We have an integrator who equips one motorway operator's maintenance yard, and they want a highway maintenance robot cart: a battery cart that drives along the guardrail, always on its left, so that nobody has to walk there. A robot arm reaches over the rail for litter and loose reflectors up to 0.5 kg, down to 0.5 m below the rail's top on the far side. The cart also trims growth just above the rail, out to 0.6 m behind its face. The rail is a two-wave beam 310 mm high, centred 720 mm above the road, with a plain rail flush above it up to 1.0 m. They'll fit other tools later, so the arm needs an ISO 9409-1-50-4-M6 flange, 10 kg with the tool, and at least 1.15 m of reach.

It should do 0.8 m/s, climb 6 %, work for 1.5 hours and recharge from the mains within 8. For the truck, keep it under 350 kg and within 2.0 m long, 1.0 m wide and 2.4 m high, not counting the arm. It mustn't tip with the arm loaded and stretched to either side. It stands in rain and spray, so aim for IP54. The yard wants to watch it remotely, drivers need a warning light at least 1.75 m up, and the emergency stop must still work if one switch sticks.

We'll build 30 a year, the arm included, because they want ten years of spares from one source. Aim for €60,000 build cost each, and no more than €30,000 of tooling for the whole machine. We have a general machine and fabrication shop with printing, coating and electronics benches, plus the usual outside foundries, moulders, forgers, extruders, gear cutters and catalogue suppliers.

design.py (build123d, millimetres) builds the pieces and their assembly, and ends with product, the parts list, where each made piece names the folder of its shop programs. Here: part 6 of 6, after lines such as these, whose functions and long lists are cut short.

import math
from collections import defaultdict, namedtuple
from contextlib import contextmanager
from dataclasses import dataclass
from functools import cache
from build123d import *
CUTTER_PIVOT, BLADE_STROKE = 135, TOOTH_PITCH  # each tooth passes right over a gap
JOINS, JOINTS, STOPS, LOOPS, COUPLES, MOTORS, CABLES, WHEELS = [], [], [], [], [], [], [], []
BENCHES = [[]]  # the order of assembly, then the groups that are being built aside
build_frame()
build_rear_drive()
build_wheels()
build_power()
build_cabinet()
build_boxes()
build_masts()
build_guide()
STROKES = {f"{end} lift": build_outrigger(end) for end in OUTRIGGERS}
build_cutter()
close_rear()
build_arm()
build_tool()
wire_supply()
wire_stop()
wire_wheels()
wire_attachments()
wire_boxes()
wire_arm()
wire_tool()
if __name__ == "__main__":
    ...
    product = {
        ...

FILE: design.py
        # Rails
        #   Mains, 5 A, in the depot: inlet, 8 mm to the charger, 9 mm (2 x 2.5 mm2, 15 A) to the battery.
        #   48 V, 100 A: battery (100 Ah), main breaker, single cores of 25 mm2. Work takes 50 A; all loads at their peak take 92 A.
        #   48 V switched, 100 A: two contactors in series, 25 mm2, fused terminal block. The second closes when the precharge relay has filled the drivers' capacitors.
        #     Inverter 50 A and wheel driver 40 A, 10 mm2. Cutter driver 15 A, 2.5 mm2. Steering servo 5 A, 6 mm.
        #   230 V, 2 kVA: inverter to arm controller, 8 mm. Both cases are bonded to the frame's earth screw, 4 mm.
        #   48 V arm, 20 A: arm controller, 12 mm cable, base plug, then from board to board two FEP cores (2.5 mm2 to J3, 1.5 mm2 and 12 A beyond) and the CAN pair.
        #     The controller plans moves within its 960 W. Holding 10 kg at full reach takes 4 A of it. The tool socket has 48 V through a 1 A fuse on J6's board.
        #   24 V, 15 A and 12 V, 10 A: converters behind the control breaker (16 A), 2.5 mm2, live after a stop. Every branch leaves from the fuse block:
        #     cart board 5 A, computer 4 A, safety relay 3 A, each fan 1 A, Ethernet switch 5 A, switched 24 V 10 A.
        #   24 V switched, 9 A: both contactors' second poles, 2.5 mm2, to the cart board's bridges, and 2.5 mm2 back to the fuse block.
        # Stop: the button opens both channels of the safety relay. That drops both contactors, whose mirror contacts it watches, the safe torque off inputs of
        #   wheel and cutter driver and the arm controller's safety inputs, 4 mm each. The start button resets it; no motor runs until the computer commands it.
        # CAN, 4 mm: computer, wheel driver, cart board, cutter driver, steering servo. The blade is only run with the bar swung out.
        # Loads, each with its driver or input and its cable
        #   Phase currents: J1, J2 (17 A, 27 A at peak torque) and J3 (10 A, 18 A): arm drive boards, 5 mm. J4 to J6 (4 A, 6 A): wrist drive boards, 3 mm.
        #   Joint brakes (48 V, 0.25 A): brake output of the joint's board, 1.5 mm. Both encoders: its inputs, 1.2 mm.
        #   Hub motors (8 A, 20 A peak) with brakes and encoders: wheel driver, 10 mm, by the sockets in the deck. Cutter motor (9 A, 15 A peak): cutter driver, 8 mm.
        #   Outrigger actuators and cutter swing (24 V, 3 A): bridges of the cart board, 5 mm. Siren and beacon (1 A): its transistor output, 10 mm.
        #   Gripper servo (24 V, 1 A, holds through a stop) and tool sensors: cart board, 3 mm, in the conduit. Obstacle sensor and stop monitor: its inputs, 4 mm.
        #   Computer (2 A) and fans: 24 V rail. Cameras, router and sign: 12 V through the Ethernet switch, 3 to 8 mm.
        "cables": CABLES,
        "order": BENCHES[0],
        "show": [
            {"move": {"steering": 25, "camera pan": 40}, "seconds": 0.6},
            {"move": {"roll": 400, "steering": 0, "camera pan": 100, "camera tilt": 30}, "seconds": 1.2},
            {"move": {**STROKES, "cutter swing": 90, "J1": 55, "J6": -55}, "seconds": 1.5},
            {"move": {"J2": -35, "J3": 15, "J4": -20, "grip": 40, "cutter stroke": BLADE_STROKE / 2}, "seconds": 1.2},
            {"move": {"J5": 15, "grip": 0, "cutter stroke": -BLADE_STROKE / 2}, "seconds": 0.6},
            {"move": {"J2": 0, "J3": 0, "J4": 0, "J5": 0, "cutter stroke": BLADE_STROKE / 2}, "seconds": 1},
            {"move": {"J1": 0, "J6": 0, "cutter swing": 0, "cutter stroke": 0, "camera pan": 0}, "seconds": 1.2},
        ],
        "spec": {"grams": 270000, "volts": 48},
    }
